**Kick-off: remote-controlled tracked forestry mulcher**

Road authorities and contractors clear brush on embankments where a tractor would roll over and where men still work on ropes. They want a tracked carrier with a mulching head, driven by radio from a safe place. We plan 60 machines a year.

**Work**
- Slopes up to 40 degrees, driven across, up and down.
- Cut at least 1.1 m wide, through brush and stems up to 120 mm.
- Travel at 7 km/h between sites.
- Full load on a 30 °C day, with two hours of fuel.
- Mean ground pressure below 40 kPa, so that banks aren't rutted.

**What it must fit**
- Customers own category 1 implements (ISO 730: lower pins 22 mm, top pin 19 mm, span 683 mm). The front must lift 450 kg and drive them at 1,000 rpm through an ISO 500 type 1 shaft end (35 mm, six splines). The mulching head must come off in the field like any of them.
- Gateways 1.8 m wide, with the head on.
- A trailer with a 3.5 m bed and 2,200 kg payload.
- 12 V electrics, as on the customers' vans.

**Safety**
A pressed stop button or a lost radio link must stop travel and cut the drive to the head. One failed contact must not defeat this. Moving drive parts are guarded.

**Cost and shop**
Works cost should stay under €45,000, head included. We are a welding and machining shop for farm machinery. The tooling budget for the whole machine is €3,000, and two fitters must finish slightly more than one machine a week. Buy in whatever others make in series.

Please come back with a layout, the loads behind it, and a plain list of what it can't do.

The designer's answer:

## What a 40 degree bank asks

The mass budget is 1,700 kg. Adding up the pieces gives nearer 1,950 kg, so I work the loads with that.

- Climbing: 1,950 × 9.81 × sin 40° = 12.3 kN, plus about 1.5 kN of rolling drag, so 13.8 kN.
- Lifting: a 450 kg tool with its centre of mass 450 mm ahead of the pins, on arms of 810 mm: 450 × 9.81 × 1.26 = 5.6 kNm. Arms and carriage add about 1.2 kNm.
- Standing: if one axle carries a whole side, its stub takes 9.6 kN.

## Keeping the engine upright, and turning a shaft out front

| Choice | Taken | Alternative | Why it loses |
|---|---|---|---|
| Engine on a cross slope | Cradle swings 20° each way | Engine fixed | It would lean the full 40°; the cradle leaves 20° |
| | | Raise one track | 1,120 mm × tan 20° = 408 mm of lift, and a higher centre of mass |
| Head drive | Hydraulic motor on the lift frame, cardan shaft | Motor on the head | Other implements still need the shaft, so we'd pay for two motors |
| | | Shaft from the engine | It would have to follow both cradle and lift |
| Rotor belts | Three each side | Six on one side | The pulley grows from 50 to 95 mm wide and overhangs its bearing further |
| Side shift guide | Folded channel with plastic pads | Bought linear guides | Cost, and brush dirt |

The cradle's axis is 720 mm high. At full lean the side cover passes the track by only about 5 mm; an axis 100 mm lower would drive the cover into it. Track sway and weld error can use up those 5 mm, so the cover's arch must be cut higher before release.

## Tracks and chassis

Rubber tracks, 250 mm wide, stand on 1,175 mm between end wheels: 1,950 × 9.81 / (2 × 0.25 × 1.175) = 32.6 kPa. The track units slide onto 50 mm stub axles: on level ground 9.6 kN × 85 mm / 12,270 mm³ = 66 MPa. Across 40°, with all the weight on the lower track and its two axles sharing, each sees (12.3 kN × 295 mm − 14.7 kN × 85 mm) / 2 / 12,270 mm³ = 97 MPa.

The front stubs sit in the end plates of an 80 × 140 × 8 box, because head and lift cylinders load that end. A 25 mm front tower stands on it. The front trunnion takes the cradle's thrust both ways; the rear one floats 6 mm and so takes up weld error.

## Hitch and head

A carriage slides 200 mm each way on the cross rail. Its rocker lets the head follow the ground by 7° each way. Shims on the carriage and behind the rocker take up weld error and wear.

The rotor carries 24 teeth, each 50 mm wide, in two mirrored helices. They cover 1,230 mm. At 2,600 rpm and 155 mm radius the tips run at 42 m/s. Bite limiters and a counter comb are there for the 120 mm stems. The shell is 450 HB wear steel, 37 mm from the teeth at its closest.

## Force needed against force given

| Axis | Needed | Given at its worst place |
|---|---|---|
| Each track | 6.9 kN × 0.172 m = 1.2 kNm | 2.0 kNm, peak 2.45 |
| One track alone, steering uphill | 2.37 kNm | 2.45 kNm peak, hardly any reserve, and only 2.0 rated; the drag of turning comes on top. Both tracks must drive in a turn uphill, or the travel motors must grow |
| Lift | 6.8 kNm | 70.7 kN × 0.178 m, about 12.5 kNm peak, 11 rated |
| Levelling | 650 kg, its centre near the axis | 12.6 kN × 0.164 m = 2.07 kNm peak, enough for 325 mm off centre |
| Side shift on 40° | 3.4 kN plus about 2.5 kN friction | 9.9 kN peak, 9 rated |
| Tool pitch | 450 × 9.81 × 0.45 = 2.0 kNm | 7.5 kNm, peak 8.5 |
| Hood | 15 Nm | 380 Nm |

The 36 kW diesel leaves about 29 kW at the take-off after hydraulic losses: 280 Nm at 1,000 rpm, or 108 Nm at the rotor through the 1:2.6 gearbox. Power used for climbing comes off the head. The motor's 350 Nm peak stays below the cardan shaft's 460 Nm.

## Sixty a year without press tools

| Pieces | Material | Process | What it asks of the shape |
|---|---|---|---|
| Chassis, track frames, arms, head sides | S355, 5 to 25 mm; track beams, belly plate and arm webs S235 | laser, fold, weld | flat outlines; bosses get 0.4 mm play; pivots reamed after welding |
| Housing and tanks | S235, 2 to 6 mm; bulkheads S355 | laser, fold | plain bends, weld nuts |
| Orange covers | DC01 | laser, fold | open corners |
| Shell, skids, comb, sprockets | 450 HB wear steel | laser; shell and skids folded | wide bends in the shell |
| Rollers, shafts, pulleys | C45 | turning | stock bar sizes |
| Hitch and cylinder pins | 42CrMo4 | turning | one head, one locked end |
| End wheels | ductile iron | sand casting, turning | one pattern for all four |
| Rotor teeth | 42CrMo4 | milling, hardening through | flat bar, one bolt each |
| Sliding pads | acetal | laser | flat, one size for all 13 |

The €45,000 aim and the tooling budget decide this table: plate wherever plate will do, and one casting pattern.

**Bought in:** engine, pumps, travel drives with brakes, tracks, adjusters, cylinders, valves, gearbox, cardan shaft, bearings, radio and controller.

## Hoses across moving joints

Travel hoses hang between cradle and drives in free bows of about 200 mm radius, an estimated 150 mm at full lean; they may bend to 90 mm. The take-off hoses make one long bow under the deck. Hood and top link hoses end in flat-face couplers, so the head comes off without tools on the oil side.

Looms stay on the cradle; only the float valves' lead crosses to the chassis, and the second inclinometer's to the lift frame. The 600 W fan draws 50 A at 12 V and has its own fuse on the battery.

Stop button and radio each open two channels of force-guided relays. A welded contact bars the next start.

## Building and servicing it

1. Weld, ream and paint the frames; weld, bore and balance the rotor.
2. Build the track units.
3. Hang the cradle, lower in the engine and close the housing.
4. Pin on the lift frame, fit the carriage and clamp on the track units.
5. Couple the finished head: two lower pins, top link, shaft, hoses.

The battery lifts straight out under the hinged roof. Grease adjusters tension the tracks. Gearbox and shaft bearings slide 22 mm up or down together to change belts.

## Check against the brief

| Target | Verdict |
|---|---|
| 40° across | Missed with the lift fully up: tips at an estimated 38°. With the head low to be tested: an estimated 47°. So the controller limits lift height by slope and halts travel onto steeper ground. The cradle's inclinometer gives it the slope lengthwise, which levelling doesn't change; a second one on the lift frame gives the slope across, and both together give the lift's angle. Tilt tests set the limits |
| 40° uphill | To be tested: estimated to tip at 48° or more, but nothing levels the engine lengthwise. Its maker must confirm the oil supply at 40°, nose up and nose down, or it needs another sump |
| 40° downhill | Missed with the head off the ground: tips at an estimated 32°, 27° with the lift up, so the limit is 25° at most; hard stops on the way down must show whether it has to be lower. Steeper, the head rides on its skids: nose down, the controller then allows travel either way only in float, and a carried tool has to go down backwards. Grip in float is to be tested, as the skids take the head's weight off the tracks |
| Cut 1.1 m | Met, 1,230 mm, but 140 mm narrower than the tracks; side shift clears one side at a time |
| 120 mm stems | To be tested |
| 450 kg, category 1 | Met for implements with removable lower pins and more than 48 mm between their mast plates, 11 kNm rated against 6.8. Missed for fixed studs: they don't fit, since the lugs can't spread. One lug must be bolted to the rocker instead of welded, to go on over the stud; its bolts are to be worked out. Our own head may reach 460 kg |
| Head off in the field | Met with ordinary spanners: two pin bolts, the top pin, one shaft yoke behind its guard cone, two hose couplers |
| Shaft end, 1,000 rpm | Met: ISO 500 type 1 splines; 85 l/min through 80 cc is 1,060 rpm, about 1,000 after an estimated leakage; the speed at full load is to be measured |
| 1.8 m gate | Met, about 1,610 mm with the head hanging on its tilt stop and the carriage centred |
| 3.5 m bed | Met, 3.1 m |
| 2,200 kg | To be weighed; 1,700 budgeted, about 1,950 added up |
| 40 kPa | Met as a mean, 32.6; higher under the front wheels |
| 7 km/h | Met, 1.08 m per turn × 123 rpm = 8.0 |
| 30 °C | To be tested; cooler 44 kW, heat 38 kW |
| Two hours | Met, 28 l at about 10.7 l/h = 2.6 h |
| 12 V | Met: fan 50 A + relay board 18.7 A = 68.7 A, from a 90 A alternator |
| Safe stop | Two channels provided, to be tested. Left to run down, the rotor would go on turning after a stop, so a brake valve in the take-off motor's port block stops it. It opens at 250 bar: 80 cc × 250 bar / 2π = 318 Nm, about 347 with the motor's friction, barely within its own 350 Nm peak. The valve's pressure rise at full flow isn't in that: it has to be worked out, and the valve set lower if it goes over. The stopping time is to be measured |
| Guards | Provided on cardan shaft, belts and cross shafts; their openings are to be tested |
| €45,000, 60 a year | Not costed. Served by folded plate, the channel rail, one pattern and series units. Whether the tooling stays within €3,000 and two fitters keep the pace isn't shown either: quotes and a timed first build must settle all three |

Other weak spots: the lift cylinders' bearers reach an estimated 229 MPa at relief pressure, to be confirmed with strain gauges. The carriage's shoe passes the nose by only about 44 mm at full lift. The handle stands out 51 mm, so there the shoe would strike it and crush the hand on it. It sits on the tail instead, beside the display. The bare nose can still trap a hand: nobody may reach in there while the arms move. A rule is no guard, so this stays open: ISO 13854 asks for 100 mm, which takes a lower top stop on the lift or a nose set further back.

## A raised head can still tip it

The slope control is only as good as its limits, and the tilt tests have still to set them. The model below still lacks the bolted lug, the higher cover arch and the 100 mm gap at the nose. No machine goes to a customer before all three are built, and the lug, the slope control and the rotor's brake valve are tried.

design.py (build123d, millimetres) builds the pieces and their assembly, and ends with product, the parts list, where each made piece names the folder of its shop programs. Its other words: bodies: what moves as one, the first standing still; joins: how the copies of a body hold; joints: a tree, each at 0 in the pose drawn; stops: copies that meet at the end of a range; loops: pins that close a linkage; couples: gears, screws, belts and cables; followers: pushed along until they touch; springs: their two ends; cables: drawn only; order: each copy with the way it comes from, and how far; show: about six seconds of the product at work; yearly: how many are made in a year; spec: the ratings, loads, sizes and flows of such a product; drives: what moves each axis; tools: tool points with their payload; unit: two parts of one bought reducer or screw. Part 1 of 8:

FILE: design.py
"""Radio-controlled tracked slope carrier with a shaft-driven forestry mulcher. x forward, y left, z up."""

import math
from collections import defaultdict
from functools import cache

from build123d import *


# An outline is a list of corners, (u, v) or (u, v, radius). Lengthwise plates are drawn in (x, z), cross plates in (y, z).
SIDES = (-1, 1)  # right, left
CLEAR = {4: 4.5, 5: 5.5, 6: 6.6, 8: 9, 10: 11, 12: 13.5, 14: 15.5, 16: 17.5}  # ISO 273, medium
PITCH = {4: 0.7, 5: 0.8, 6: 1, 8: 1.25, 10: 1.5, 12: 1.75, 14: 2, 16: 2, 22: 1, 27: 2}
FLANGE_NUT = {8: (13, 8, 17.9), 10: (15, 10, 21.8), 12: (18, 12, 26)}  # DIN 6923: flats, high, flange
WELD_NUT = {8: (14, 6.5), 12: (19, 9.5)}  # DIN 928: flats, high
BEND_R = {2: 2, 3: 3, 4: 4, 5: 5, 6: 8, 8: 15, 10: 30, 12: 15}  # inside radius for each thickness
SLIP = 0.4  # play of a tube or boss in a laser-cut hole
PIN_NIP = 0.4  # a pin's end bolt nips the fork by this much, which keeps the pin from turning, and then seats on the pin
BUSH_GRIP = 0.08  # a wrapped bush is this much larger than its seat

# ---- Tracks. v runs outward from the middle of a track.
TRACK_Y, TRACK_W, TRACK_PITCH, TRACK_LINKS = 560, 250, 72, 48
BELT_T, LUG_H, CORD = 24, 24, 10  # CORD: the steel cords lie this far inside the running face
LUG_FOOT = [(-34, 16), (-6, 16), (22, 60), (34, 125), (6, 125), (-6, 66)]
LUG_TOP = [(-26, 20), (-14, 20), (14, 62), (26, 123), (14, 123), (2, 64)]
GUIDE_V, GUIDE_W, GUIDE_H = 31, 22, 20
WINDOW_L, WINDOW_W = 40, 26
SPROCKET, SPROCKET_R, SPROCKET_TIP, SPROCKET_T, SPROCKET_TEETH = (-230, 525), 162, 182, 20, 15
SPROCKET_PHASE = 9.5
WHEEL_R, WHEEL_Z, REAR_WHEEL_X, FRONT_WHEEL_X = 112, 160, -465, 710
WHEEL_RIM_W, WHEEL_RIM_R, WHEEL_WEB, WHEEL_HUB_D, WHEEL_W, ROLLER_W = 34, 94, 16, 80, 115, 132
ROLLER_R, ROLLER_GROOVE_R, ROLLER_GROOVE = 55, 32, (17, 45)
ROLLER_Z = LUG_H + BELT_T + ROLLER_R
REAR_ROLLERS, FRONT_ROLLERS = (-270, -100), (90, 280, 470)
BEARING_BORE, BEARING_D, BEARING_RING, ROLLER_BEARING_W, END_BEARING_W = 25, 52, 33.6, 18, 20.6  # 4205 in the rollers, 3205 in the end wheels
SEAL_D, SEAL_W, SEAL_SEAT = 35, 7, 8  # DIN 3760, 35 x 52 x 7
WHEEL_BORE, AXLE_D, AXLE_TAP, DUST_CAP_D, DUST_CAP_T, WHEEL_WASHER = 44, 30, 24, 62, 7, (33, 5)
BEAM_W, BEAM_T, BEAM_TOP, BEAM_BOTTOM, BEAM_ENDS = 170, 6, 260, 120, (-550, 758)
BEAM_SIDE = [(-550, BEAM_BOTTOM, 15), (752, BEAM_BOTTOM), (BEAM_ENDS[1], 134), (BEAM_ENDS[1], 186), (744, 214, 40), (718, 238, 30), (675, 238), (675, 270), (-490, 270), (-490, 238), (-522, 228, 20), (-550, 190, 30)]
BEAM_NOTCHES, MUD_HOLE, MUD_HOLE_D = (-395, 577), (-137, 165), 44
LUG_NOTCH = (620, 104)  # from, wide: the track's guide lugs pass here when the front wheel is back
REAR_CHEEK = [(-535, 200, 10), (-535, 120, 20), (-490, 64, 30), (-32, 64, 30), (-24, 200, 10)]
FRONT_CHEEK = [(-14, 200, 10), (-6, 64, 30), (695, 64, 30), (748, 112, 30), (BEAM_ENDS[1], 134), (BEAM_ENDS[1], 186), (751, 200)]
CHEEK_GAP, AXLE_SLOT = BEAM_W - 4 * BEAM_T, BEARING_BORE + 0.3  # the ground and the track press each axle into the round end of its slot
ROLLER_AXLE_L, END_AXLE_L, WHEEL_SPACER = BEAM_W - 2 * BEAM_T - 1, BEAM_W - 2, (40, (CHEEK_GAP - WHEEL_W) / 2 - DUST_CAP_T)
TENSION_BLOCK, RECOIL = (60, 40, 12), 30  # the front wheel gives so far over a stick
LET_BACK, TAKE_UP = 60, 20  # from its place with a new track it goes back to change the track, and forward to take up 1.1 % of stretch and wear
FORK_HALF, FORK_T, YOKE_X, YOKE_T, YOKE_ZS = WHEEL_W / 2 + DUST_CAP_T, 8, 570, 20, (150, BEAM_TOP - BEAM_T - 0.5)
ADJUSTER_X, ADJUSTER_Z, ADJUSTER_PLATE_T, ADJUSTER_BOLT, GREASE_HOLE = 232, 206, 12, 30, (490, 30)
SPRING_D, SPRING_WIRE, SPRING_L, SPRING_TURNS, SPRING_SEAT = 85, 18, 220, 9, 15
AXLE_XS, CROSS_Z, CROSS_D, CROSS_WALL, CROSS_HALF = (-300, 273), 295, 70, 10, 460
CROSS_BOX, CROSS_BOX_Z, CROSS_END = (80, 140, 8, 16), 260, (96, 182, 342, 20)  # in front, where the head's weight is. Box: wide, high, wall, corner; end plate: wide, from, to, thick
STUB_D, STUB_COLLAR, STUB_SPIGOT, SLEEVE_L = 50, 15, 40, 177
WASHER_D, WASHER_T = 76, 12
DRIVE_PLATE_V, DRIVE_PLATE_T = -56, 12
DRIVE_PILOT, DRIVE_PCD, HUB_PILOT, HUB_PCD, DRIVE_BOLTS = 150, 180, 170, 200, 8
MOTOR_PORTS = (62, 143)  # below the axis, and in from the track's middle
GUSSET_X, GUSSET_T, GUSSET = -10, 10, [(0, 0), (115, 0), (115, 15), (15, 150), (0, 150)]
SHIELD = [(-468, 362, 12), (-255, 365, 45), (-245, 263), (58, 263), (78, 348, 20), (205, 352, 50), (245, 455, 55), (-305, 692, 105)]
SHIELD_T, SHIELD_BOLTS, POST_D = 4, [(33, 282), (129, 453), (-420, 392)], 20
SHIELD_POST_TAP, COVER_POST_TAP, STUB_TAP, SHAFT_TAP, TRUNNION_TAP = 20, 18, 32, 24, 36  # depths of thread
SHIELD_POST_L = BEAM_W / 2 - SHIELD_T - DRIVE_PLATE_V - DRIVE_PLATE_T / 2

# ---- Chassis
LEVEL_Z, LEVEL_RANGE = 720, 20  # the housing swings about this height
CHASSIS_Y, CHASSIS_T, CHASSIS_TOP = 205, 10, 345
FRONT_TOWER_T, REAR_TOWER_T, FRONT_TOWER_X, REAR_TOWER_X = 25, 15, 280, -844  # rear faces
TOWER_FACE = FRONT_TOWER_X + FRONT_TOWER_T
HAUNCH_Z, HAUNCH_TOP = 375, 420  # each side rises over the cross box, and sweeps up under the swinging cradle to the tower's shoulder
HAUNCH = [(TOWER_FACE, HAUNCH_TOP), (FRONT_TOWER_X, HAUNCH_TOP), (FRONT_TOWER_X, HAUNCH_Z, 40), (205, HAUNCH_Z, 60), (130, CHASSIS_TOP, 60)]
CHASSIS_SIDE = [(-860, CHASSIS_TOP, 10), (-860, 215, 20), (-800, 170, 40), (440, 170, 40), (520, 260, 30), (520, 330, 30), (345, 640, 15), (TOWER_FACE, 640), *HAUNCH]
BELLY, BELLY_T = [(-850, 222), (-797, 180), (436, 180), (508, 262)], 6
TOWER_FOOT = (CHASSIS_Y - CHASSIS_T / 2, CROSS_BOX_Z + CROSS_BOX[1] / 2)  # the front tower stands on the cross box, between the sides
FRONT_TOWER = [TOWER_FOOT, (TOWER_FOOT[0], HAUNCH_TOP), (240, HAUNCH_TOP), (245, 492, 25), (340, 492, 6), (330, 665, 20), (60, 778, 40)]  # left half
TOWER_WINDOW = (350, 240, 520)  # wide, high, middle
REAR_TOWER = [(200, 232), (200, CHASSIS_TOP), (50, 775, 40)]  # left half
TOWER_RIB, TOWER_RIB_T, TOWER_RIB_H = [(178, 260), (62, 680)], 10, 42
TRUNNION_D, TRUNNION_L, TRUNNION_FLANGE, TRUNNION_PCD = 40, 60, (100, 10), 74
TRUNNION_BOSS, TRUNNION_BUSH, BUSH_COLLAR, THRUST_WASHER = (70, 70), (40, 44, 26, 53), 2, (60, 10)
END_PLAY, REAR_FLOAT = 0.5, 6  # the front trunnion takes the cradle's thrust both ways; the rear one floats, and takes up the weldments' tolerance
FRONT_TRUNNION_L = FRONT_TOWER_T + TRUNNION_BOSS[1] + 2 * (BUSH_COLLAR + END_PLAY)
LEVEL_BASE, LEVEL_EYE, LEVEL_X, LEVEL_DOUBLER = (40, 290), (190, 700), -798, (645, 790, 12)
LEVEL_FORK_T, LEVEL_FORK_HALF, LEVEL_FORK_ZS, LEVEL_BEARER_ZS = 8, 40, (675, 745), (225, 322)
PIN_D, PIN_GRIP, PIN_HEAD, EYE_W, PIN_BOSS = 25, 70.5, (34, 5), 48, (45, 21)  # cylinder pins
LEVEL_PIN_GRIP = PIN_BOSS[1] + EYE_W + 2 + LEVEL_FORK_T + 0.5
CIRCLIP_GROOVE, CIRCLIP_T, PIN_END = 23.9, 1.2, 3  # DIN 471, 25
LIFT_PIVOT, LIFT_RANGE, ARM_Y, ARM_GAP, ARM_T = (415, 580), (-14, 32), 295, 50, 10
LIFT_BASE, LIFT_EYE = (45, 385), (435, 365)
LIFT_PIN_HEAD, LIFT_PIN_TAP = (42, 6), 30
LIFT_PIN_D, LIFT_BOSS, LIFT_BUSH, LIFT_SHIM, LIFT_LUG_T = 30, (60, 41), (30, 34, 16, 42), (42, 2), 20
BEARER = [(10, 420, 30), (10, 310, 60), (170, 178, 60), (328, 178, 25), (328, 345, 25), (86, 345, 25), (78, 420, 30)]
CHASSIS_WINDOW, CHASSIS_WINDOW_AT = (280, 80), (-50, 260)  # the travel hoses pass here
LIFT_HOSE_HOLE, LIFT_HOSE_HOLE_D = (347, 490), 60
HOLDING_VALVE, HOLDING_VALVE_Y, HOLDING_VALVE_Z, HOLDING_BOLTS = (48, 64, 64), 307, 487, [(-16, 19), (16, 19)]
HOLDING_PORTS = [(-15, -16), (15, -16)]  # in its back, which hangs free below the tower's wing there, for a spanner

# ---- Cradle and housing
HALF_W, WALL_T, ROOF_Z, NOSE_X, TAIL_X, SKIRT_Z = 275, 3, 1215, 400, -900, 495
INNER_W = HALF_W - WALL_T
BULKHEAD_T, FRONT_BULKHEAD_X, REAR_BULKHEAD_X, BULKHEAD_TOP, BULKHEAD_FLANGE = 6, 270, -759, 1180, 42  # front faces
TRAY_T, TRAY_FLOOR, TRAY_KNEE, TRAY_LIP = 4, (150, 385), 500, 545
ARCH = [(-580, SKIRT_Z), (-310, 785, 70), (40, SKIRT_Z)]
TRAY_ARCH = [(-575, TRAY_LIP), (-310, 825, 80), (30, TRAY_LIP)]
TRAY_BOLTS = [(45, 529), (90, 529), (-165, 683), (-640, 529)]
FLOOR_WINDOW, DECK_SLOT = (220, 260, 20), ((-128, 115), (208, 152))  # the hoses swing in these. Window: long, wide, middle; slot: from x and half width, twice
GROMMET, SMALL_HOLE_D, LARGE_HOLE_D = (3, 2), 30, 70  # grommet: wall, lip
THRUST_RIB_T, THRUST_RIB_H = 12, 55
BULKHEAD_WINDOW, WINDOW_R = (290, 235, 537), 38  # wide, high, middle
BULKHEAD_SLOT_Y, BULKHEAD_SLOT_ZS = 205, (575, 645, 715, 785)
WALL_BOLT_X, WALL_BOLT_ZS = FRONT_BULKHEAD_X - 35, (580, 770, 880, 950)
REAR_BOLT_X, REAR_BOLT_ZS = REAR_BULKHEAD_X - 35, (600, 850, 1100)
DECK_Z, DECK_T, SUMP_HOLE = 518, 6, (-745, -160, 165)
SEAM_X, CHIN = 65, ((NOSE_X, 965), (FRONT_BULKHEAD_X, 850))
WALL_SLOT_W = 8
FRONT_SLOTS = [((100, z), (205, z + 40)) for z in (588, 663, 738, 1030)]
SIDE_SLOTS = [((-150, z), (20, z - 130)) for z in (740, 790)]
RAIL_T, RAIL_Z, RAIL_EYE, RAIL_REAR_EYE = 8, (1140, 1228), (358, 1238), (-880, 1208)
RAIL_BOLTS = [(302, 1172), (345, 1156), (110, 1154), (20, 1154), (-400, 1154)]
RAIL_POST_BOLTS = [(WALL_BOLT_X, 1156), (REAR_BOLT_X, 1156)]
NOSE_BOLTS, NOSE_FLANGE = [(302, 1118), (298, 1000)], (110, 985, 1186)  # deep, from, to
CHIN_BOLTS, CHIN_BOLT_IN, CHIN_FLANGE = (52, 118), 27, (34, 32, 134)  # along the chin; flange: deep, from, to
SPARE_SCREWS = [(-250, 1166), (-250, 1144), (203, 1108)]  # they close the spare lamp mounts in the nose
TAIL_BOLTS = [(TAIL_X + 22, z) for z in (530, 800, 1100)]
HANDLE_D, HANDLE_L, HANDLE_R, HANDLE_OUT = 12, 170, 18, 45
HANDLE_AT = (70, 690)  # on the tail: at full lift the carriage's shoe passes close to the nose
HOLDER_T, HOLDER_TOP, HOLDER_BOLTS = 3, 1202, [(-55, 1184), (150, 1184)]
HOLDER = [(-35, 1116), (42, 1116), (42, 1166, 20), (168, 1166, 8), (168, HOLDER_TOP, 8), (-72, HOLDER_TOP, 8), (-72, 1166, 8), (-35, 1166, 20)]
BRACKET_Y, BRACKET_W, BRACKET_LEG, BRACKET_SCREWS = 196, 56, 42, (15, 26)  # screws: aside, from the corner
HINGE_OUT, HINGE_D, ROOF_RANGE = 6, 16, 110  # a gas strut lifts the roof, and holds it on its hinges' stops
STRUT_FOOT, STRUT_HEAD, STRUT_BRACKET, STRUT_BOLT = (226, 1138), (-248, 1180), (110, 40, 4), (38, 24)  # on the right. Bracket: long, wide, thick
STRUT_L, STRUT_STROKE, STRUT_ROD, STRUT_TUBE, STRUT_BALL, STRUT_RISE, STRUT_END, STRUT_THREAD = 804, 350, 10, 22, 13, 13, 24, 16.5
KNOBS, ANTENNA, BEACON = [(-820, s * 195) for s in SIDES], (110, -115), (160, 10)
LATCH_HOLE, LATCH_L, LATCH_REACH = 22.3, 13, 55
ROOF_SLOTS = (-230, 65, 11, 180)  # middle, pitch, rows, length
EXHAUST, EXHAUST_D, EXHAUST_WALL, EXHAUST_Z = (-666, -45), 50, 1.5, 1192
EXHAUST_RISE, EXHAUST_R, EXHAUST_ANGLE, EXHAUST_TAIL = 20, 100, 55, 35
EXHAUST_SLOT = 60  # the roof swings up over the pipe
STOP_BUTTON, DISPLAY, DISPLAY_SIZE = (225, 600), (-165, 690), (150, 105)
CANISTER_D, CANISTER_L, CANISTER_Y, CANISTER_ALONG, CANISTER_BOLTS = 90, 320, 45, 85, (80, 58)
GAUGE_X, GAUGE_ZS, GAUGE_W = 198, (893, 1020), 26
HATCH_XS, HATCH_ZS, HATCH_LAP = (85, 205), (585, 715), 22  # on the left, for the suction valves and the drain
HATCH_BOLTS = [(x, z) for x in (100, 190) for z in (573, 727)]
ISOLATOR, ISOLATOR_D, ISOLATOR_BOLT = (15, 715), 46, 36  # on the left

# Orange side covers
COVER_T, COVER_Y, COVER_EDGE_Y, COVER_TOP = 2, 400, 284, 1168
COVER_FOLD, COVER_SHOULDER, COVER_NOSE = ((-885, 1135), (75, 1092)), 37, 51  # fold from, to; angles
COVER_FACE = [(75, 757), (-225, 888, 150), (-420, 770, 200), (-530, 570, 100), (-726, 471, 20), (-885, 498)]
COVER_TANK_BOLTS, COVER_POST_BOLTS = [(-690, 1038), (-203, 1033)], [(-70, 834), (-845, 560)]
COVER_SLOT_XS = [64 - 77 * k for k in range(13) if k != 6]
FUEL_X, FUEL_Z, FUEL_SIZE, FUEL_T, FUEL_RIM, FUEL_DRAIN = -400, 978, (750, 196, 100), 2, 22, 70
FUEL_BOLTS = [(FUEL_X + u, FUEL_Z + s * 109) for u in (-200, 200) for s in SIDES]
FUEL_PORT_XS, FUEL_PORT_Z, SERVICE_OPENING = (-70, -110, -150), 897, ((-700, -48), (880, 1060))  # front pick-up, rear pick-up, return
FUEL_VALVE, FUEL_PIPE_D, FUEL_PIPE_WALL, FUEL_PIPE = (112, 42, 36), 10, 1, [(0, 0), (0, 45, 25), (640, 45)]
NECK_D, NECK_WALL, NECK_L, NECK_Y = 44, 2, 84, 320
BOSS_D, BOSS_L = 22, 20  # tapped M8

# Power unit
CRANK_Z, FLYWHEEL_X, BELL_D, BELL_PILOT, BELL_PCD, PUMP_PLATE_T = 625, -190, 356, 314.3, 333.4, 12  # SAE 5
PUMP_SPIGOT, PILOT_PLAY, BELL_VENT_PCD, FLYWHEEL_PILOT, FLYWHEEL_PCD = 3, 0.05, 270, 215.9, 200  # SAE 6 1/2 flywheel
SAE_B, SAE_A = (101.6, 146), (82.55, 106.4)  # pilot, bolt spacing
PUMP_L, MOUNT_H, MOUNT_BOLT, ENGINE_FOOT_T = 345, 50, 52, 14
TAKE_OFF_PORT, TAKE_OFF_DRAIN_Y, TRAVEL_PORT_XS = (-84, 74, 569), 48, (-3, 96)  # the pump next to the engine feeds the take-off, the others the right and the left track
ENGINE_FEET = [(x, s * 207) for x in (-660, -235) for s in SIDES]
HEAT_SHIELD, HEAT_SHIELD_X, HEAT_SHIELD_T = [(-172, 893), (-172, 1130), (-95, 1195), (5, 1195), (55, 1150), (55, 992)], (-625, -305), 2
HEAT_SHIELD_BOLTS = {-1: [(x, HEAT_SHIELD[0][0], 905) for x in (-460, -400)], 1: [(x, HEAT_SHIELD[-1][0], 1004) for x in (-570, -380)]}
FILTER_BOLTS, CLEANER_BOLTS = [(-718, -45), (-305, -45)], [(-670, 150), (-300, 150)]
FILTER_FOOT_Z, CLEANER_FOOT_Z, EXHAUST_STUB, INTAKE_STUB = 1030, 990, (-380, -128), (-480, 140)
CLEANER, CLEANER_RISE, CLEANER_TILT = (140, 320), 76, 8  # nose up, so that its element draws out over the battery
FAN_Z, FAN_HOLE, FAN_GUARD_PITCH, FAN_BOLT, COOLER_BOLTS = 988, 380, 13, 152, [(s * 232, z) for s in SIDES for z in (818, 1158)]
COOLER, SHROUD, FAN_WALL_TOP = (500, 390, 76), 44, 1208  # core: wide, high, deep. The bulkhead reaches up to the roof, so that hot air can't come round again
INLET_W, INLET_L, INLET_XS, INLET_ZS = 10, 88, range(-696, -450, 100), range(580, 841, 16)  # in the side walls, under the covers
OUTLET_W, OUTLET_L, OUTLET_YS, OUTLET_ZS = 16, 156, (-168, 0, 168), range(812, 1170, 22)  # in the tail panel
COOLER_PORTS = [(s * 195, FAN_Z + k * 120) for s in SIDES for k in SIDES]  # water on the right, oil on the left
COOLER_CAP, OVERFLOW, OVERFLOW_D, OVERFLOW_HOLE_D = 70, (-105, 1190), 6, CLEAR[12]  # the cap stands so far behind the cooler's face; its pipe comes through the bulkhead
BOTTLE, BOTTLE_SIZE, BOTTLE_FOOT_T, BOTTLE_BOLT, BOTTLE_NIPPLE, NIPPLE_L = (-238, 995), (100, 44, 150), 6, 110, 32, 14  # 0.6 l, for the coolant
BATTERY, BATTERY_SIZE, LEDGE, POST = (-148, 0), (242, 175, 190), 10, (94, -62)  # EN 50342, L2
SHELF_X, SHELF_Z, SHELF_T, SHELF_WALL, SHELF_FLANGE = (-250, -48), 850, 4, (160, 190), 34  # wall: half width, height
SHELF_BOLTS, SHELF_HOLES = [(-215, 822), (-120, 822)], [(-102, s * 198) for s in SIDES]
FUEL_FILTER, FUEL_FILTER_BOLT, BRAKE_VALVE, BRAKE_VALVE_BOLT = (-205, 208), 44, (20, 150), 40
CLAMP, CLAMP_BOLT = (42, 60, 6), 16
VALVES, VALVE_BOLTS = (60, -180), [(u, v) for u in (-128, 128) for v in (-35, 35)]
OIL_X, OIL_Z, OIL_HALF, OIL_T, OIL_LID_T = (-45, 244), (785, 1120), 252, 3, 5  # 24 l at mid glass, 33 l at its top
OIL_BOLTS = [(s * 215, z) for s in SIDES for z in (890, 1062)]
OIL_FILTERS, OIL_FILLER, OIL_FILTER_BOLT, FILTER_RING_T, FILTER_HOLE_D = [(30, s * 150) for s in SIDES], (30, 0), 52, 15, 72
CLEAN_OUT, CLEAN_OUT_D, CLEAN_OUT_RING, CLEAN_OUT_PCD, GASKET_T = (162, 165), 112, (158, 12), 136, 2
BAFFLE_X, BAFFLE_H, BAFFLE_T, OIL_DRAIN, OIL_BOSS = 51, 145, 2, (190, 90), (32, 16)  # boss: tapped M16
CONTROLLER, RECEIVER, TILT_SENSOR = (-105, 1040, 150, 130), (130, 990, 110, 60), (-105, 925, 60, 40)  # y, z, wide, high
STOP_BOX, STOP_BOX_SIZE, STOP_BOX_WALL, BOX_LEDGE = (329, 150, 1085), (170, 110, 62), 3, (214, 114, 6)
BOARD_SIZE, BOARD_HOLES, BOX_BOSS_H, STANDOFF_H = (130, 90, 1.6), (120, 80), 10, 10
GLAND_YS, GLAND_Z, GLAND_L = (-36, -18, 0, 18, 36), 48, 18
TERMINALS, TERMINAL_PITCH = {"J1": (-48, 35), "J2": (-50, -37), "J3": (-22, -37), "J4": (-22, 37), "J5": (-58, 2)}, 5.08  # pin 1 of each
STOP_RELAY_SIZE, STOP_RELAY_END, STOP_RELAY_HOLE, STOP_RELAY_PAD = (29, 12.4, 25), 2.5, 1.5, 2.8  # Finder 50.12; END: from the coil's pins to the end of the case
STOP_RELAY_ROWS, STOP_RELAY_PINS = 7.5, (0, 15, 20, 25)  # a row for each pole: coil, break, common, make
LOOM_HOLE, LOOM_HOLE_D, SUPPLY_HOLE = (0, 1150), 44, (40, 905)
SUCTION_PORTS, BALL_VALVE_L, BALL_VALVE_PORT = [(90, 170), (156, 170)], 70, 18
SPIGOT_D, SPIGOT_BORE, SPIGOT_IN, SPIGOT_TOP = 27, 19, 16, 12  # M27 x 2; how far it reaches under its land, and above its collar
SPIGOT_COLLAR, SPIGOT_RELIEF, SUCTION_BEND_R = (40, 10), (24, 3), 29  # diameter, length
SPIGOT_LAND = (26.8, 2)  # it centres the seal under the collar, and ends short of the ball valve
STRAINER, STRAINER_NECK = (60, 80), 18  # they lie low in the middle of the tank, where the oil stays deep on any slope
STRAINER_SEAT = (36, 6)  # the collar on its pipe that a strainer is screwed tight against: diameter, length
PLUG_SEAL, SPIGOT_SEAL = (16.7, 24, 1.5, 19.3, 0.22), (27.05, 34.9, 2.5, 29.9, 0.37)  # bonded seals: bore, outside, thick, bore of the steel, the lip's rise
SUCTION_HOSE_D = 32
REAR_HOSE_HOLE, REAR_LEAD_HOLE = (-175, 600), STOP_BUTTON

# ---- Lift frame and carriage
ARM = [(381, 600, 40), (397, 330, 30), (475, 330, 30), (528, 535, 40), (600, 564, 70), (990, 328), (990, 415), (715, 690, 50), (760, 830, 20), (822, 895, 12), (745, 977, 12), (478, 697, 80), (405, 642, 30)]
WEB_T, BACK_WEB, FRONT_WEB = 6, [(810, 897), (745, 967), (500, 709)], [(980, 413), (705, 688), (750, 832), (803, 887)]
TOP_BEAM, TOP_BEAM_SIZE, TOP_BEAM_TILT = (750, 904), (100, 80, 5, 10), 47  # size: wide, deep, wall, corner
CROSS_RAIL_X, CROSS_RAIL_Z, CROSS_RAIL_H, CROSS_RAIL_DEEP, CROSS_RAIL_T, CROSS_RAIL_HALF = 990, 355, 160, 88, 6, 560
LIP_T, LIP_H, SHIFT_RANGE = 12, 55, 200
LIP_X = CROSS_RAIL_X + CROSS_RAIL_DEEP
SHIFT_BASE_Y, SHIFT_EYE_Y, SHIFT_HOSE_YS, SHIFT_HOSE_Z = 525, -255, (225, 167), 32
SHIFT_DOUBLER, SHIFT_LUG_FOOT, SHIFT_LUG_R = (110, 90, 10), 70, 24
MOTOR_PLATE_X, MOTOR_PLATE_T, MOTOR_PLATE_H, PTO_Z, PTO_JOINT_X = 525, 12, 200, 647, 656
LIFT_SENSOR = (-175, 702, *TILT_SENSOR[2:])  # a second inclinometer, behind the motor plate: with the cradle's it gives the slope across and the lift's angle
PTO_FLANGE_T, PTO_CASE, PTO_HEAD = 16, (88, 45, 112), (62, 4)  # a radial piston motor. Crankcase: flats from the axis, corner, back; cylinder head: diameter, high
PTO_DISTRIBUTOR, PTO_BLOCK, PTO_PORT_BACK = (84, 165), (180, 48, 44), 137  # distributor: diameter, back; port block: wide, high, long
SPLINE_L, SPLINE_GROOVE = 76, (38, 29.4, 6.8)  # ISO 500 type 1; groove: from the end, diameter, radius
SHAFT_SHIELD, SHAFT_SHIELD_OPENING, SHAFT_SHIELD_BOLTS = (200, 220, 155, 3), (176, 112), [(s * 50, k * 68) for s in SIDES for k in SIDES]  # foot, mouth, long, wall
COUPLER_ALONG, COUPLER_OUT = 120, 25  # close to the arm, to clear the levelled nose at full lift
COUPLER_Y, COUPLER_T, LEFT_COUPLERS = 19, 6, {-1: (232, 670), 1: (232, 715)}
PAD, PAD_SCREW, PAD_Y, PAD_Z, PAD_PLAY = (100, 40, 10), 30, 240, 50, 0.5
PAD_SINK, PAD_SCREW_L = 3.5, 16  # the screw heads lie this far under the sliding face
SHIM_T, SHIMS = 1, 3  # under each pad of the shoe and on each neck of the slider: from none to twice as many, as the weldments come out and the pads wear
SHOE_FREE, SHOE_PLAY = 6, 1.5  # toward the cross rail the shoe is free of the top beam, and the other way a pad only keeps the carriage from lifting: the rail alone guides it
SADDLE_T, SADDLE_HALF, SADDLE_BACK, SADDLE_BOTTOM, TOP_PAD_X, TOP_PAD_Y = 12, 305, 1005, 278, 1042, 150
SADDLE_X = LIP_X + LIP_T + PAD[2] + PAD_PLAY  # inner face
SADDLE_Z = CROSS_RAIL_Z + CROSS_RAIL_H / 2 + PAD[2] + 0.1  # inner face
NECK_BLOCK, NECK_BLOCK_Y, NECK_BOLT, SLIDER = (100, 45, 30), 130, 28, (590, 140, 12)
SLIDER_X = LIP_X - PAD_PLAY - PAD[2]  # front face
SHIFT_X = (CROSS_RAIL_X + CROSS_RAIL_T + SLIDER_X - SLIDER[2]) / 2
HOOP_D, HOOP_WALL, HOOP_R, HOOP_LEAN, HOOP_SPLAY, HOOP_H, HOOP_FOOT = 60, 4, 120, 19, 7, 463, (1045, 262)
HOOP_START, SOCKET_D, SOCKET_WALL, SOCKET_L = 15, 70, 4.8, 50
SHOE_T, SHOE_L = 8, 110
KEEPER_T, KEEPER_BOLT_ZS, KEEPER_TAP, KEEPER_SINK = 20, (-32, 32), 22, 22.4
EAR_Y, EAR_T, TOP_LINK_BASE, DOUBLER = 30, 10, (880, 985), (86, 56, 6)
FLOAT, STUD_D, STUD_SHOULDER = 7, 30, (76, 15)  # degrees each way
HITCH, HITCH_SPAN, HITCH_LUG_T, CLEVIS_T = (1215, 465), 683, 25, 12  # ISO 730 category 1
GUIDE, GUIDE_SPIGOT, GUIDE_BRACKET = (265, HITCH[1]), 26, ((185, 305), (345, 505))  # the guides stand level with the hitch pins, so push and pull go straight through them
ROCKER_T, ROCKER_BEARING, SLIDE_WASHER_T, ROCKER_PLAY = 25, (47, 22, 18, 40.7), 4, 0.5  # GE 30, ISO 12240-1: outside, inner and outer ring wide, sphere
ROCKER_SEAT = round(ROCKER_BEARING[0] - 0.02, 2)  # N7
ROCKER_SHIM_T = 0.5  # behind the rocker on each stud: from none to twice SHIMS, to set its play as the plate and the slide washers come out and wear
STUD_SEAT_X, ROCKER_SHIM_PACK = SADDLE_X + SADDLE_T + STUD_SHOULDER[1], SHIMS * ROCKER_SHIM_T
ROCKER_X = STUD_SEAT_X + ROCKER_SHIM_PACK + SLIDE_WASHER_T
ROCKER = [(70, 295, 80), (375, 352, 8), (375, 508, 15), (285, 538, 40), (205, 538, 40), (135, 420, 60)]  # left half
LUG_ROOT = (380, 503)
HOSE_POST, HOSE_POST_Z = (25, 100), 360  # on the rocker's right end, for the clip of an implement's hoses
HITCH_Y = HITCH_SPAN / 2 + 1 + HITCH_LUG_T / 2
LUG_NOSE, LUG_BEVEL, LUG_BEVEL_FROM = (22, 20), 18, 18  # the bevelled nose finds the clevis from 8 mm aside
LOWER_PIN_D, TOP_PIN_D = 22, 19  # ISO 730 category 1
LOWER_PIN_HOLE, TOP_PIN_HOLE = LOWER_PIN_D + 0.25, TOP_PIN_D + 0.25
LOWER_PIN_BOLT, HITCH_PIN_TAP, PIN_LEAD = 12, 24, 2.5
LINCH_HOLE, LINCH_OUT, LINCH_END = 6.5, 5.5, 12  # DIN 11023, 6 x 42
LINCH_PIN_D = 6  # pin diameter
LINCH_PIN_L = 42  # length under the head
LINCH_PIN_HEAD = 10.5  # head diameter
LINCH_PIN_TALL = 9  # head height
LINCH_PIN_RING = 48  # ring, outside diameter
LINCH_PIN_WIRE = 3.4  # ring wire
LOWER_PIN_GRIP, TOP_PIN_GRIP = HITCH_LUG_T + 2 + 2 * CLEVIS_T, 2 * EAR_Y + EAR_T + 2 * DOUBLER[2]

# Cylinders: bore, rod, tube, closed length, stroke, neck, front port. The ends of each stroke are the stops of its axis.
LEVEL_RAM, LIFT_RAM, SHIFT_RAM = (40, 25, 48, 370, 128, 42, 235), (50, 30, 60, 337, 165, 42, 246), (40, 25, 48, 580, 400, 42, 460)
HOOD_RAM, TOP_LINK = (40, 25, 48, 342, 86, 42, 215), (50, 30, 60, 398, 200, 54, 268)
BALL_D, CARDAN_ANGLE = 40, 30
LEVEL_BALL_NECK = 30  # the level cylinder has ball eyes, and leans as the cradle's rear end floats

# ---- Mulcher head, drawn from its lower hitch pins
NOSE_UP, PITCH_RANGE = 5, (-3, 21)
HEAD_HALF, HEAD_SIDE_T, GUARD_Y, GUARD_T = 635, 12, 762, 3
HEAD_OUT = HEAD_HALF + HEAD_SIDE_T
ROTOR, JACKSHAFT, HOOD_HINGE, MAST_PIN, HOOD_RAM_BASE = (528, -193), (365, 160), (650, 0), (125, 455), (472, 345)
SKID_ENDS, SKID_T, SKID_LUG = (100, 138), 10, (56, 70, 10)  # ends: length of tail and of nose
HEAD_SIDE = [(182, -225, 25), (262, -290, 30), (350, -345, 30), (672, -345, 30), (793, -284, 8), (735, -90, 100), (697, 20, 60), (697, 114, 22), (597, 104, 20), (420, 372, 150), (226, 232, 80), (226, 40, 60), (196, -40, 60)]
SPARE_BOLT = (205, -221)  # it closes the mount for a rear roller
SHELL_T, SHELL_R, SHELL = 6, 18, [(625, 5), (445, 5), (330, -110), (330, -290)]
RIB_T, RIB_H = 8, 100
CLEVIS_YS = [HITCH_Y + k * (LOWER_PIN_GRIP - CLEVIS_T) / 2 for k in SIDES]
BRACE_T, BRACE_X, BRACE_Y, CHEEK_HEEL = 8, 52, 172, (110, -45)  # the braces lie level with the pins, and reach across the tower's cheeks
BACK_T, BACK, BACK_NOTCH = 5, [(235, 160), (235, -110), (327, -179)], (185, 38)
DOME_R, DOME_T, DOME_LIP, DOME_YS, FRONT_LEAN, FRONT_T, FRONT_RISE = 130, 2, 36, (208, 633), 29, 5, 70
DOME_BOLT_YS, DOME_BOLT_DOWN = (-180, 180), 20
CHEEK_Y, CHEEK_T, GABLE_X, GABLE_T, TOWER_ROOF_T, TOWER_ROOF_X = 196, 8, 440, 12, 5, 215
TOWER_ROOF = [(205, 255), (205, 298), (48, 365)]  # left half
TOWER_COVER, TOWER_COVER_T, TOWER_COVER_BOLTS, TOWER_TAB_Z = [(198, 5, 8), (198, 292, 8), (47, 357, 8)], 3, (150, 20), 262  # left half
INSPECTION, INSPECTION_SIZE = (-92, 55), (112, 200, 2)
PARK_CAPS = [(262, -150), (262, -88)]
MAST = [(88, 487, 25), (95, 398, 25), (190, 395, 20), (TOWER_ROOF_X, 365), (GABLE_X, 365), (GABLE_X, 302), (500, 312, 26), (503, 372, 26), (410, 388, 120), (228, 487, 70)]
GEARBOX_RATIO, GEARBOX_BOLTS, GEARBOX_FLANGE, GEARBOX_JOINT_X = 2.6, [(s * 97, k * 80) for s in SIDES for k in SIDES], 13, 140
GUARD = [(243, 215), (416, 368), (635, -205), (635, -345), (425, -345), (425, -257), (243, 28)]
GUARD_R, BAND_T, BAND_LAP, BAND_BOLTS, CAP_T = 122, 4, (395, 440), (200, 360), 3
TAB = (26, 24, 8, 14)  # long, wide, thick, hole from the band
VENT_R, VENT_SLOTS, VENT_W = 60, 12, 5
PUSH_ARM = [(548, 90, 22), (552, 44, 22), (698, 60, 15), (674, -205, 24), (728, -205, 24), (752, 78, 20), (786, 81, 6), (786, 140, 10), (712, 140, 15), (698, 116, 20)]
PUSH_ARM_T, PUSH_BOLTS, PUSH_BAR, PUSH_BAR_SIZE = 10, [(572, 68), (673, 89), (700, -181)], (755, 110), (50, 4, 8)
HORN_T, HORN_Z, HORN_WEB, HORN_BEND, HORN_YS, HORN_L, HORN_DROOP = 6, 100, 822, 848, (555, 660), 88, 28
HOOD_T, HOOD_HALF, HOOD_L, HOOD_DIP, HOOD_RANGE, HOOD_CRANK = 6, 628, 166, 7, 60, (85, 72)  # crank: radius, angle from the flap
HOOD_TUBE, HOOD_EDGE_D, HOOD_BUSH, HINGE_TAP = (44, 11), 25, (20, 23, 25), 24
COMB, COMB_Z, COMB_BOLT_YS = (1230, 75, 15), -205, range(-500, 501, 250)
ROTOR_D, ROTOR_WALL, ROTOR_HALF, DISC_T, DISC_Y, DISC_SPOT = 178, 8, 615, 25, 586, 1
JOURNAL_D, JOURNAL_SEAT, JOURNAL_SPIGOT, JOURNAL_FLANGE, JOURNAL_PCD, VENT_PCD = 60, 50, 15, (125, 15), 98, 142
WEIGHT_R, WEIGHT_ARC, WEIGHT_T = 64, 80, 15  # 200 g
TEETH, TOOTH_W, TOOTH_STEP, CUT_W = 24, 50, 150, 1230  # step: degrees from tooth to tooth, outward from the middle
TOOTH = [(-10, 98), (18, 98), (18, 132, 12), (28, 152.5), (-10, 143)]
TOOTH_HOLDER = [(-60, 50), (-10, 50), (-10, 143), (-60, 136)]  # of square bar, as wide as the tooth
LIMITER, LIMITER_T = [(-10, 0), (80, -30), (96, -32, 6), (138, 40, 90), (92, 106, 12), (48, 96, 12), (34, 98), (-10, 98)], 15
TOOTH_BOLT_Z, BEARING_PLATE_T = 116, 15
UCF210, UCF208 = (50, 143, 111, 18, 40, 54.6, 90, 62.5), (40, 130, 102, 17, 38, 51.2, 80, 53)  # bore, side, bolts, flange, hub, high, seat, ring
INSERT_IN, SET_SCREW_IN = 3, 7  # a bearing's inner ring from its flange's face, and the set screw from the ring's far end
JOURNAL_ROOM = 5  # between a journal's shoulder and its bearing, for what the welded housing is off in width
DOG_SLOT, DOG_SCREW = (16, 6, 4), (12, 5.5, 4.3)  # the left journal slides in its bearing, on a dog point in a slot. Slot: long, wide, deep; ISO 4028 M8: long, dog's diameter and length
BELT_TRAVEL = 22  # gearbox and shaft bearings slide up or down together by this much: 20 mm between the pulleys
TENSION_LUG, TENSION_LUG_HOLE, JACK_GAP, NUT_PLATE, SHAFT_SLOT = (30, 40, 12), 14, BELT_TRAVEL + 2, (38, 12), 46
DRAW_BOLT_X, DRAW_LUG = 400, (116, 130)  # the gearbox hangs on this bolt until it is clamped
PULLEY_PITCH_D, PULLEY_Y, PULLEY_W, PULLEY_HUB, PULLEY_BORE, GROOVE_PITCH = 160, 706, 50, 34, 35, 15  # ISO 4183, SPA
VEE = (12.7, 10, 2.75, 38)  # wide, high, pitch line below the top, angle
KEY, KEY_DEPTH = (28, 10, 8), 5  # DIN 6885
KEY_SEAT = (*KEY[:2], KEY_DEPTH)
GEARBOX_HALF, COUPLING_D, COUPLING_YS, END_WASHER = 128, 84, (84, 176), (48, 8)
SHAFT_START, SHAFT_KEY_Y, SEAT_D = GEARBOX_HALF + 4, 154, PULLEY_BORE - 0.06


# ======== Drawing aids

X, Y, Z = Vector(1, 0, 0), Vector(0, 1, 0), Vector(0, 0, 1)


def polar(r, degrees, about=(0, 0)):
    return about[0] + r * math.cos(math.radians(degrees)), about[1] + r * math.sin(math.radians(degrees))


def heading(a, b):
    return math.degrees(math.atan2(b[1] - a[1], b[0] - a[0]))


def along(a, b, distance, left=0):
    """The point so far from a toward b, and so far to the left of that line."""
    return polar(left, heading(a, b) + 90, polar(distance, heading(a, b), a))


def ring_of(count, diameter, about=(0, 0), start=0):
    return [polar(diameter / 2, start + 360 * k / count, about) for k in range(count)]


def both_halves(half):
    return [*half, *((-c[0], *c[1:]) for c in reversed(half))]


def aim(at, way, across=None):
    """The place that turns a piece's z along way, and its x along across."""
    way = Vector(way).normalized()
    across = Vector(across or (X if abs(way.X) < 0.9 else Y))
    return Plane(at, across - way * across.dot(way), way).location


def edges_through(corners, closed=True):
    """Lines from corner to corner, with an arc at each corner that has a radius."""
    points, runs = [Vector(*c[:2]) for c in corners], []
    for k, (corner, point) in enumerate(zip(corners, points)):
        if len(corner) < 3:
            runs.append([point])
            continue
        back, on = (points[k - 1] - point).normalized(), (points[(k + 1) % len(points)] - point).normalized()
        half, radius = math.radians(back.get_angle(on)) / 2, corner[2]
        reach = radius / math.tan(half)
        runs.append([point + back * reach, point + (back + on).normalized() * (radius / math.sin(half) - radius), point + on * reach])
    edges = []
    for k, run in enumerate(runs):
        if len(run) == 3:
            edges.append(Edge.make_three_point_arc(*run))
        if (closed or k < len(runs) - 1) and (run[-1] - runs[(k + 1) % len(runs)][0]).length > 1e-6:
            edges.append(Edge.make_line(run[-1], runs[(k + 1) % len(runs)][0]))
    return edges


def face_of(edges):
    face = Face(Wire(edges))
    return face if face.normal_at().Z > 0 else -face


def outline(corners, mode=Mode.ADD):
    add(face_of(edges_through(corners)), mode=mode)


def tangents(circles):
    """The straight runs of a band that goes anticlockwise round circles (u, v, radius)."""
    runs = []
    for a, b in zip(circles, [*circles[1:], circles[0]]):
        out = heading(a, b) - math.degrees(math.acos((a[2] - b[2]) / math.dist(a[:2], b[:2])))
        runs.append((polar(a[2], out, a), polar(b[2], out, b), out))
    return runs


def band(circles):
    runs, edges = tangents(circles), []
    for k, (start, end, out) in enumerate(runs):
        _, before, out_before = runs[k - 1]
        if circles[k][2]:
            edges.append(Edge.make_three_point_arc(before, polar(circles[k][2], out_before + (out - out_before) % 360 / 2, circles[k]), start))
        edges.append(Edge.make_line(start, end))
    return edges


def wrap(circles, mode=Mode.ADD):
    add(face_of(band(circles)), mode=mode)

def strip(points, t):
    """The section of a folded sheet. The points are one face; the metal lies to their left. A third number is a bend's own inside radius."""
    near, far = [points[0][:2]], [along(points[0], points[1], 0, t)]
    for a, p, b in zip(points, points[1:], points[2:]):
        turn = (heading(p, b) - heading(a, p) + 180) % 360 - 180
        r = p[2] if len(p) > 2 else BEND_R[t]
        near.append((*p[:2], r + t if turn > 0 else r))
        far.append((*polar(t / math.cos(math.radians(turn / 2)), heading(a, p) + turn / 2 + 90, p), r if turn > 0 else r + t))
    outline([*near, points[-1][:2], along(points[-1], points[-2], 0, -t), *reversed(far)])


def holes(d, points):
    with Locations(*points):
        Circle(d / 2, mode=Mode.SUBTRACT)


def slots(width, pairs):
    for a, b in pairs:
        SlotCenterPoint(along(a, b, math.dist(a, b) / 2), b, width, mode=Mode.SUBTRACT)


def bend(face, a, b, angle, t):
    """Folds a sheet away from face's normal along a to b, with the panel on the right. Gives the flange's outer face: x along the bend, y away from it."""
    a, b, down = face.from_local_coords(a), face.from_local_coords(b), -face.z_dir
    hinge = Axis(a + down * (BEND_R[t] + t), a - b)
    add(Solid.revolve(Face(Wire.make_polygon([a, b, b + down * t, a + down * t])), angle, hinge))
    normal = face.z_dir.rotate(hinge, angle)
    return Plane(hinge.position + normal * (BEND_R[t] + t), b - a, normal)


def flange(face, a, b, angle, t, length, hole=0, at=()):
    """A plain flange, with holes at points given in the piece's coordinates."""
    leg = bend(face, a, b, angle, t)
    with BuildSketch(leg) as flat:
        outline([(0, 0), (math.dist(a, b), 0), (math.dist(a, b), length, 5), (0, length, 5)])
        if at:
            holes(hole, [on(leg, p) for p in at])
    extrude(flat.sketch, -t)
    return leg


def on(plane, point):
    local = plane.to_local_coords(Vector(point))
    return local.X, local.Y


def block(xs, ys, zs, r=0, mode=Mode.ADD):
    box = Solid.make_box(xs[1] - xs[0], ys[1] - ys[0], zs[1] - zs[0], Plane((xs[0], ys[0], zs[0])))
    add(box.fillet(r, box.edges()) if r else box, mode=mode)


def rod(d, start, way, length, mode=Mode.ADD):
    add(Solid.make_cylinder(d / 2, length, Plane(aim(start, way))), mode=mode)


def bore(d, starts, way, length):
    add([Solid.make_cylinder(d / 2, length, Plane(aim(start, way))) for start in starts], mode=Mode.SUBTRACT)


def spin(corners, mode=Mode.ADD, at=Location()):
    """Revolves an outline (radius, z) about z."""
    add(at * Solid.revolve(Plane.XZ * face_of(edges_through(corners)), 360, Axis.Z), mode=mode)


def shaft(steps, c=1):
    """The outline of a stepped shaft from (diameter, from, to), with both ends chamfered."""
    side = [(d / 2, z) for d, *ends in steps for z in ends]
    (r0, z0), (r1, z1) = side[0], side[-1]
    return [(0, z0), (r0 - c, z0), (r0, z0 + c), *side[1:-1], (r1, z1 - c), (r1 - c, z1), (0, z1)]


def collar(outside, inside, length, c=1):
    """The outline of a ring that stands on z = 0, with all four edges chamfered."""
    a, b = inside / 2, outside / 2
    return [(a + c, 0), (b - c, 0), (b, c), (b, length - c), (b - c, length), (a + c, length), (a, length - c), (a, c)]


def tap_hole(d, z, way, depth, at=Location()):
    """A blind thread on the axis, with the tap drill running on below it."""
    core, deep = (d - PITCH[d]) / 2, depth + 4 * PITCH[d]
    spin([(r, z + way * k) for r, k in ((0, 0), (d / 2, 0), (d / 2, depth), (core, depth), (core, deep), (0, deep + core * math.tan(math.radians(20))))], Mode.SUBTRACT, at)


def tube(d, wall, length):
    with BuildPart() as part:
        with BuildSketch():
            Circle(d / 2)
            Circle(d / 2 - wall, mode=Mode.SUBTRACT)
        extrude(amount=length / 2, both=True)
    return part.part


def box_tube(wide, deep, wall, r, length):
    with BuildPart() as part:
        with BuildSketch():
            RectangleRounded(wide, deep, r)
            RectangleRounded(wide - 2 * wall, deep - 2 * wall, r - wall, mode=Mode.SUBTRACT)
        extrude(amount=length / 2, both=True)
    return part.part


def mitred_tube(d, wall, length, mitre):
    with BuildPart() as part:
        with BuildSketch(Plane.XY.offset(length)):
            Circle(d / 2)
            Circle(d / 2 - wall, mode=Mode.SUBTRACT)
        extrude(amount=-length - d)
        split(bisect_by=Plane.XY.rotated((0, -mitre, 0)))
    return part.part


def bent_rod(d, wall, corners):
    """Rod or tube along a line of corners in the XY plane."""
    path = Wire(edges_through(corners, closed=False))
    with BuildPart() as part:
        with BuildSketch(Plane(corners[0], z_dir=polar(1, heading(*corners[:2])))):
            Circle(d / 2)
            if wall:
                Circle(d / 2 - wall, mode=Mode.SUBTRACT)
        sweep(path=path)
    return part.part


def turned(corners):
    with BuildPart() as part:
        with BuildSketch(Plane.XZ):
            outline(corners)
        revolve(axis=Axis.Z)
    return part.part


# ======== Track units

def track_circles(grow):
    return [(REAR_WHEEL_X, WHEEL_Z, WHEEL_R + grow), (FRONT_WHEEL_X, WHEEL_Z, WHEEL_R + grow), (*SPROCKET, SPROCKET_R + grow)]


@cache
def track_cord():
    return Wire([Plane.XZ * edge for edge in band(track_circles(CORD))])


def track_link(k):
    """The place of link k on the running face: x along the track, z out through the tread."""
    share = k / TRACK_LINKS % 1
    ahead = track_cord().tangent_at(share)
    out = Y.cross(ahead)
    return Plane(track_cord().position_at(share) - out * CORD, ahead, out).location


def make_track():
    lugs = []
    for s in SIDES:
        with BuildPart() as lug:
            for corners, z in ((LUG_FOOT, BELT_T - 5), (LUG_TOP, BELT_T + LUG_H)):
                with BuildSketch(Plane.XY.offset(z)):
                    outline([(u, s * v * (1 - 0.004 * (z < BELT_T))) for u, v in corners])
            loft(ruled=True)
        lugs += [track_link(k + 0.25 + s / 4) * lug.part for k in range(TRACK_LINKS)]
    with BuildPart() as guide:
        with BuildSketch(Plane.XZ):
            outline([(-17, 4), (-7, -GUIDE_H), (7, -GUIDE_H), (17, 4)])
        extrude(amount=GUIDE_W / 2, both=True)
    guides = [track_link(k + 0.5) * Pos(0, s * GUIDE_V) * guide.part for k in range(TRACK_LINKS) for s in SIDES]
    window = Pos(0, 0, BELT_T / 2) * Box(WINDOW_L, WINDOW_W, BELT_T + 10)
    with BuildPart() as part:
        with BuildSketch(Plane.XZ):
            wrap(track_circles(BELT_T))
            wrap(track_circles(0), Mode.SUBTRACT)
        extrude(amount=TRACK_W / 2, both=True)
        add([track_link(k) * window for k in range(TRACK_LINKS)], mode=Mode.SUBTRACT)
        add(lugs + guides)
        split(bisect_by=Plane.XY)  # the tread lies flat on the floor
    return part.part


def axle_slots(centres):
    slots(AXLE_SLOT, [((x, z), (x, 0)) for x, z in centres])


def block_slot():
    """The front wheel's slide, open to the front."""
    long, high, _ = TENSION_BLOCK
    with Locations((FRONT_WHEEL_X - long / 2 - LET_BACK, WHEEL_Z)):
        RectangleRounded(200, high + SLIP, 4, align=(Align.MIN, Align.CENTER), mode=Mode.SUBTRACT)


def make_track_beam():
    half = BEAM_W / 2
    with BuildPart() as part:
        with BuildSketch(Plane.YZ.offset(BEAM_ENDS[0])):
            strip([(half, BEAM_BOTTOM), (half, BEAM_TOP), (-half, BEAM_TOP), (-half, BEAM_BOTTOM)], BEAM_T)
        extrude(amount=BEAM_ENDS[1] - BEAM_ENDS[0])
        with BuildSketch(Plane.XZ):
            outline(BEAM_SIDE)
            axle_slots([(REAR_WHEEL_X, WHEEL_Z)])
            holes(MUD_HOLE_D, [MUD_HOLE])
            block_slot()
        extrude(amount=BEAM_W, both=True, mode=Mode.INTERSECT)
        with BuildSketch(Plane.XY.offset(BEAM_TOP)):  # the end wheels stand up through these notches
            for x, end in zip(BEAM_NOTCHES, BEAM_ENDS):
                SlotCenterPoint((end, 0), (x, 0), WHEEL_RIM_W + 16)
            with Locations((LUG_NOTCH[0], 0)):
                RectangleRounded(200, LUG_NOTCH[1], 10, align=(Align.MIN, Align.CENTER))
        extrude(amount=-BEAM_T, mode=Mode.SUBTRACT)
        bore(GREASE_HOLE[1], [(GREASE_HOLE[0], 0, BEAM_TOP)], -Z, BEAM_T)
    return part.part


def make_rear_cheek():
    with BuildPart() as part:
        with BuildSketch(Plane.XZ):
            outline(REAR_CHEEK)
            axle_slots([(REAR_WHEEL_X, WHEEL_Z), *((x, ROLLER_Z) for x in REAR_ROLLERS)])
            holes(MUD_HOLE_D, [MUD_HOLE])
        extrude(amount=BEAM_T / 2, both=True)
    return part.part


def make_front_cheek():
    with BuildPart() as part:
        with BuildSketch(Plane.XZ):
            outline(FRONT_CHEEK)
            axle_slots([(x, ROLLER_Z) for x in FRONT_ROLLERS])
            block_slot()
        extrude(amount=BEAM_T / 2, both=True)
    return part.part


def make_drive_plate():
    with BuildPart() as part:
        with BuildSketch(Plane.XZ):
            wrap([(-385, BEAM_TOP, 0), (155, BEAM_TOP, 0), (*SHIELD_BOLTS[1], 26), (*SPROCKET, 120), (*SHIELD_BOLTS[2], 22)])
            holes(DRIVE_PILOT + SLIP, [SPROCKET])
            holes(CLEAR[12], ring_of(DRIVE_BOLTS, DRIVE_PCD, SPROCKET))
            slots(CROSS_D + SLIP, [((AXLE_XS[0], CROSS_Z), (AXLE_XS[0], BEAM_BOTTOM))])
            with Locations((70, 385)):
                RectangleRounded(100, 110, 30, mode=Mode.SUBTRACT)
        extrude(amount=DRIVE_PLATE_T / 2, both=True)
    return part.part


def make_drive_gusset():
    with BuildPart() as part:
        with BuildSketch():
            outline(GUSSET)
        extrude(amount=GUSSET_T / 2, both=True)
    return part.part


def make_axle_sleeve():
    return turned(collar(CROSS_D, STUB_D + 0.6, SLEEVE_L))


def make_shield_post():
    with BuildPart() as part:
        spin(shaft([(POST_D, 0, SHIELD_POST_L)]))
        tap_hole(10, SHIELD_POST_L, -1, SHIELD_POST_TAP)
    return part.part


def make_track_shield():
    with BuildPart() as part:
        with BuildSketch(Plane.XZ):
            outline(SHIELD)
            holes(CLEAR[10], SHIELD_BOLTS)
        extrude(amount=SHIELD_T / 2, both=True)
    return part.part


def make_tension_lug():
    out, wide, t = TENSION_LUG
    with BuildPart() as part:
        with BuildSketch():
            outline([(0, -wide / 2), (out, -wide / 2, 10), (out, wide / 2, 10), (0, wide / 2)])
            holes(10, [(TENSION_LUG_HOLE, 0)])
        extrude(amount=t)
    return part.part


def make_tension_block():
    with BuildPart() as part:
        with BuildSketch():
            RectangleRounded(*TENSION_BLOCK[:2], 4)
            holes(AXLE_SLOT, [(0, 0)])
        extrude(amount=TENSION_BLOCK[2])
    return part.part


def make_fork_arm():
    (low, high), x = YOKE_ZS, FRONT_WHEEL_X
    with BuildPart() as part:
        with BuildSketch(Plane.XZ):
            outline([(YOKE_X, low), (x - 78, low, 30), (x - 48, WHEEL_Z - 36, 30), (x + 28, WHEEL_Z - 36, 8), (x + 28, WHEEL_Z + 36, 8), (YOKE_X + YOKE_T, high - 8), (YOKE_X, high - 8)])
            slots(AXLE_SLOT, [((x, WHEEL_Z), (x + 60, WHEEL_Z))])
        extrude(amount=FORK_T / 2, both=True)
    return part.part


def make_fork_yoke():
    low, high = YOKE_ZS
    with BuildPart() as part:  # its upper edge slides under the beam, and takes the moment of the adjuster's height
        with BuildSketch(Plane.YZ):
            outline(both_halves([(FORK_HALF, low), (FORK_HALF, high, 4)]))
            holes(CLEAR[12], [(0, ADJUSTER_Z)])
        extrude(amount=YOKE_T)
    return part.part
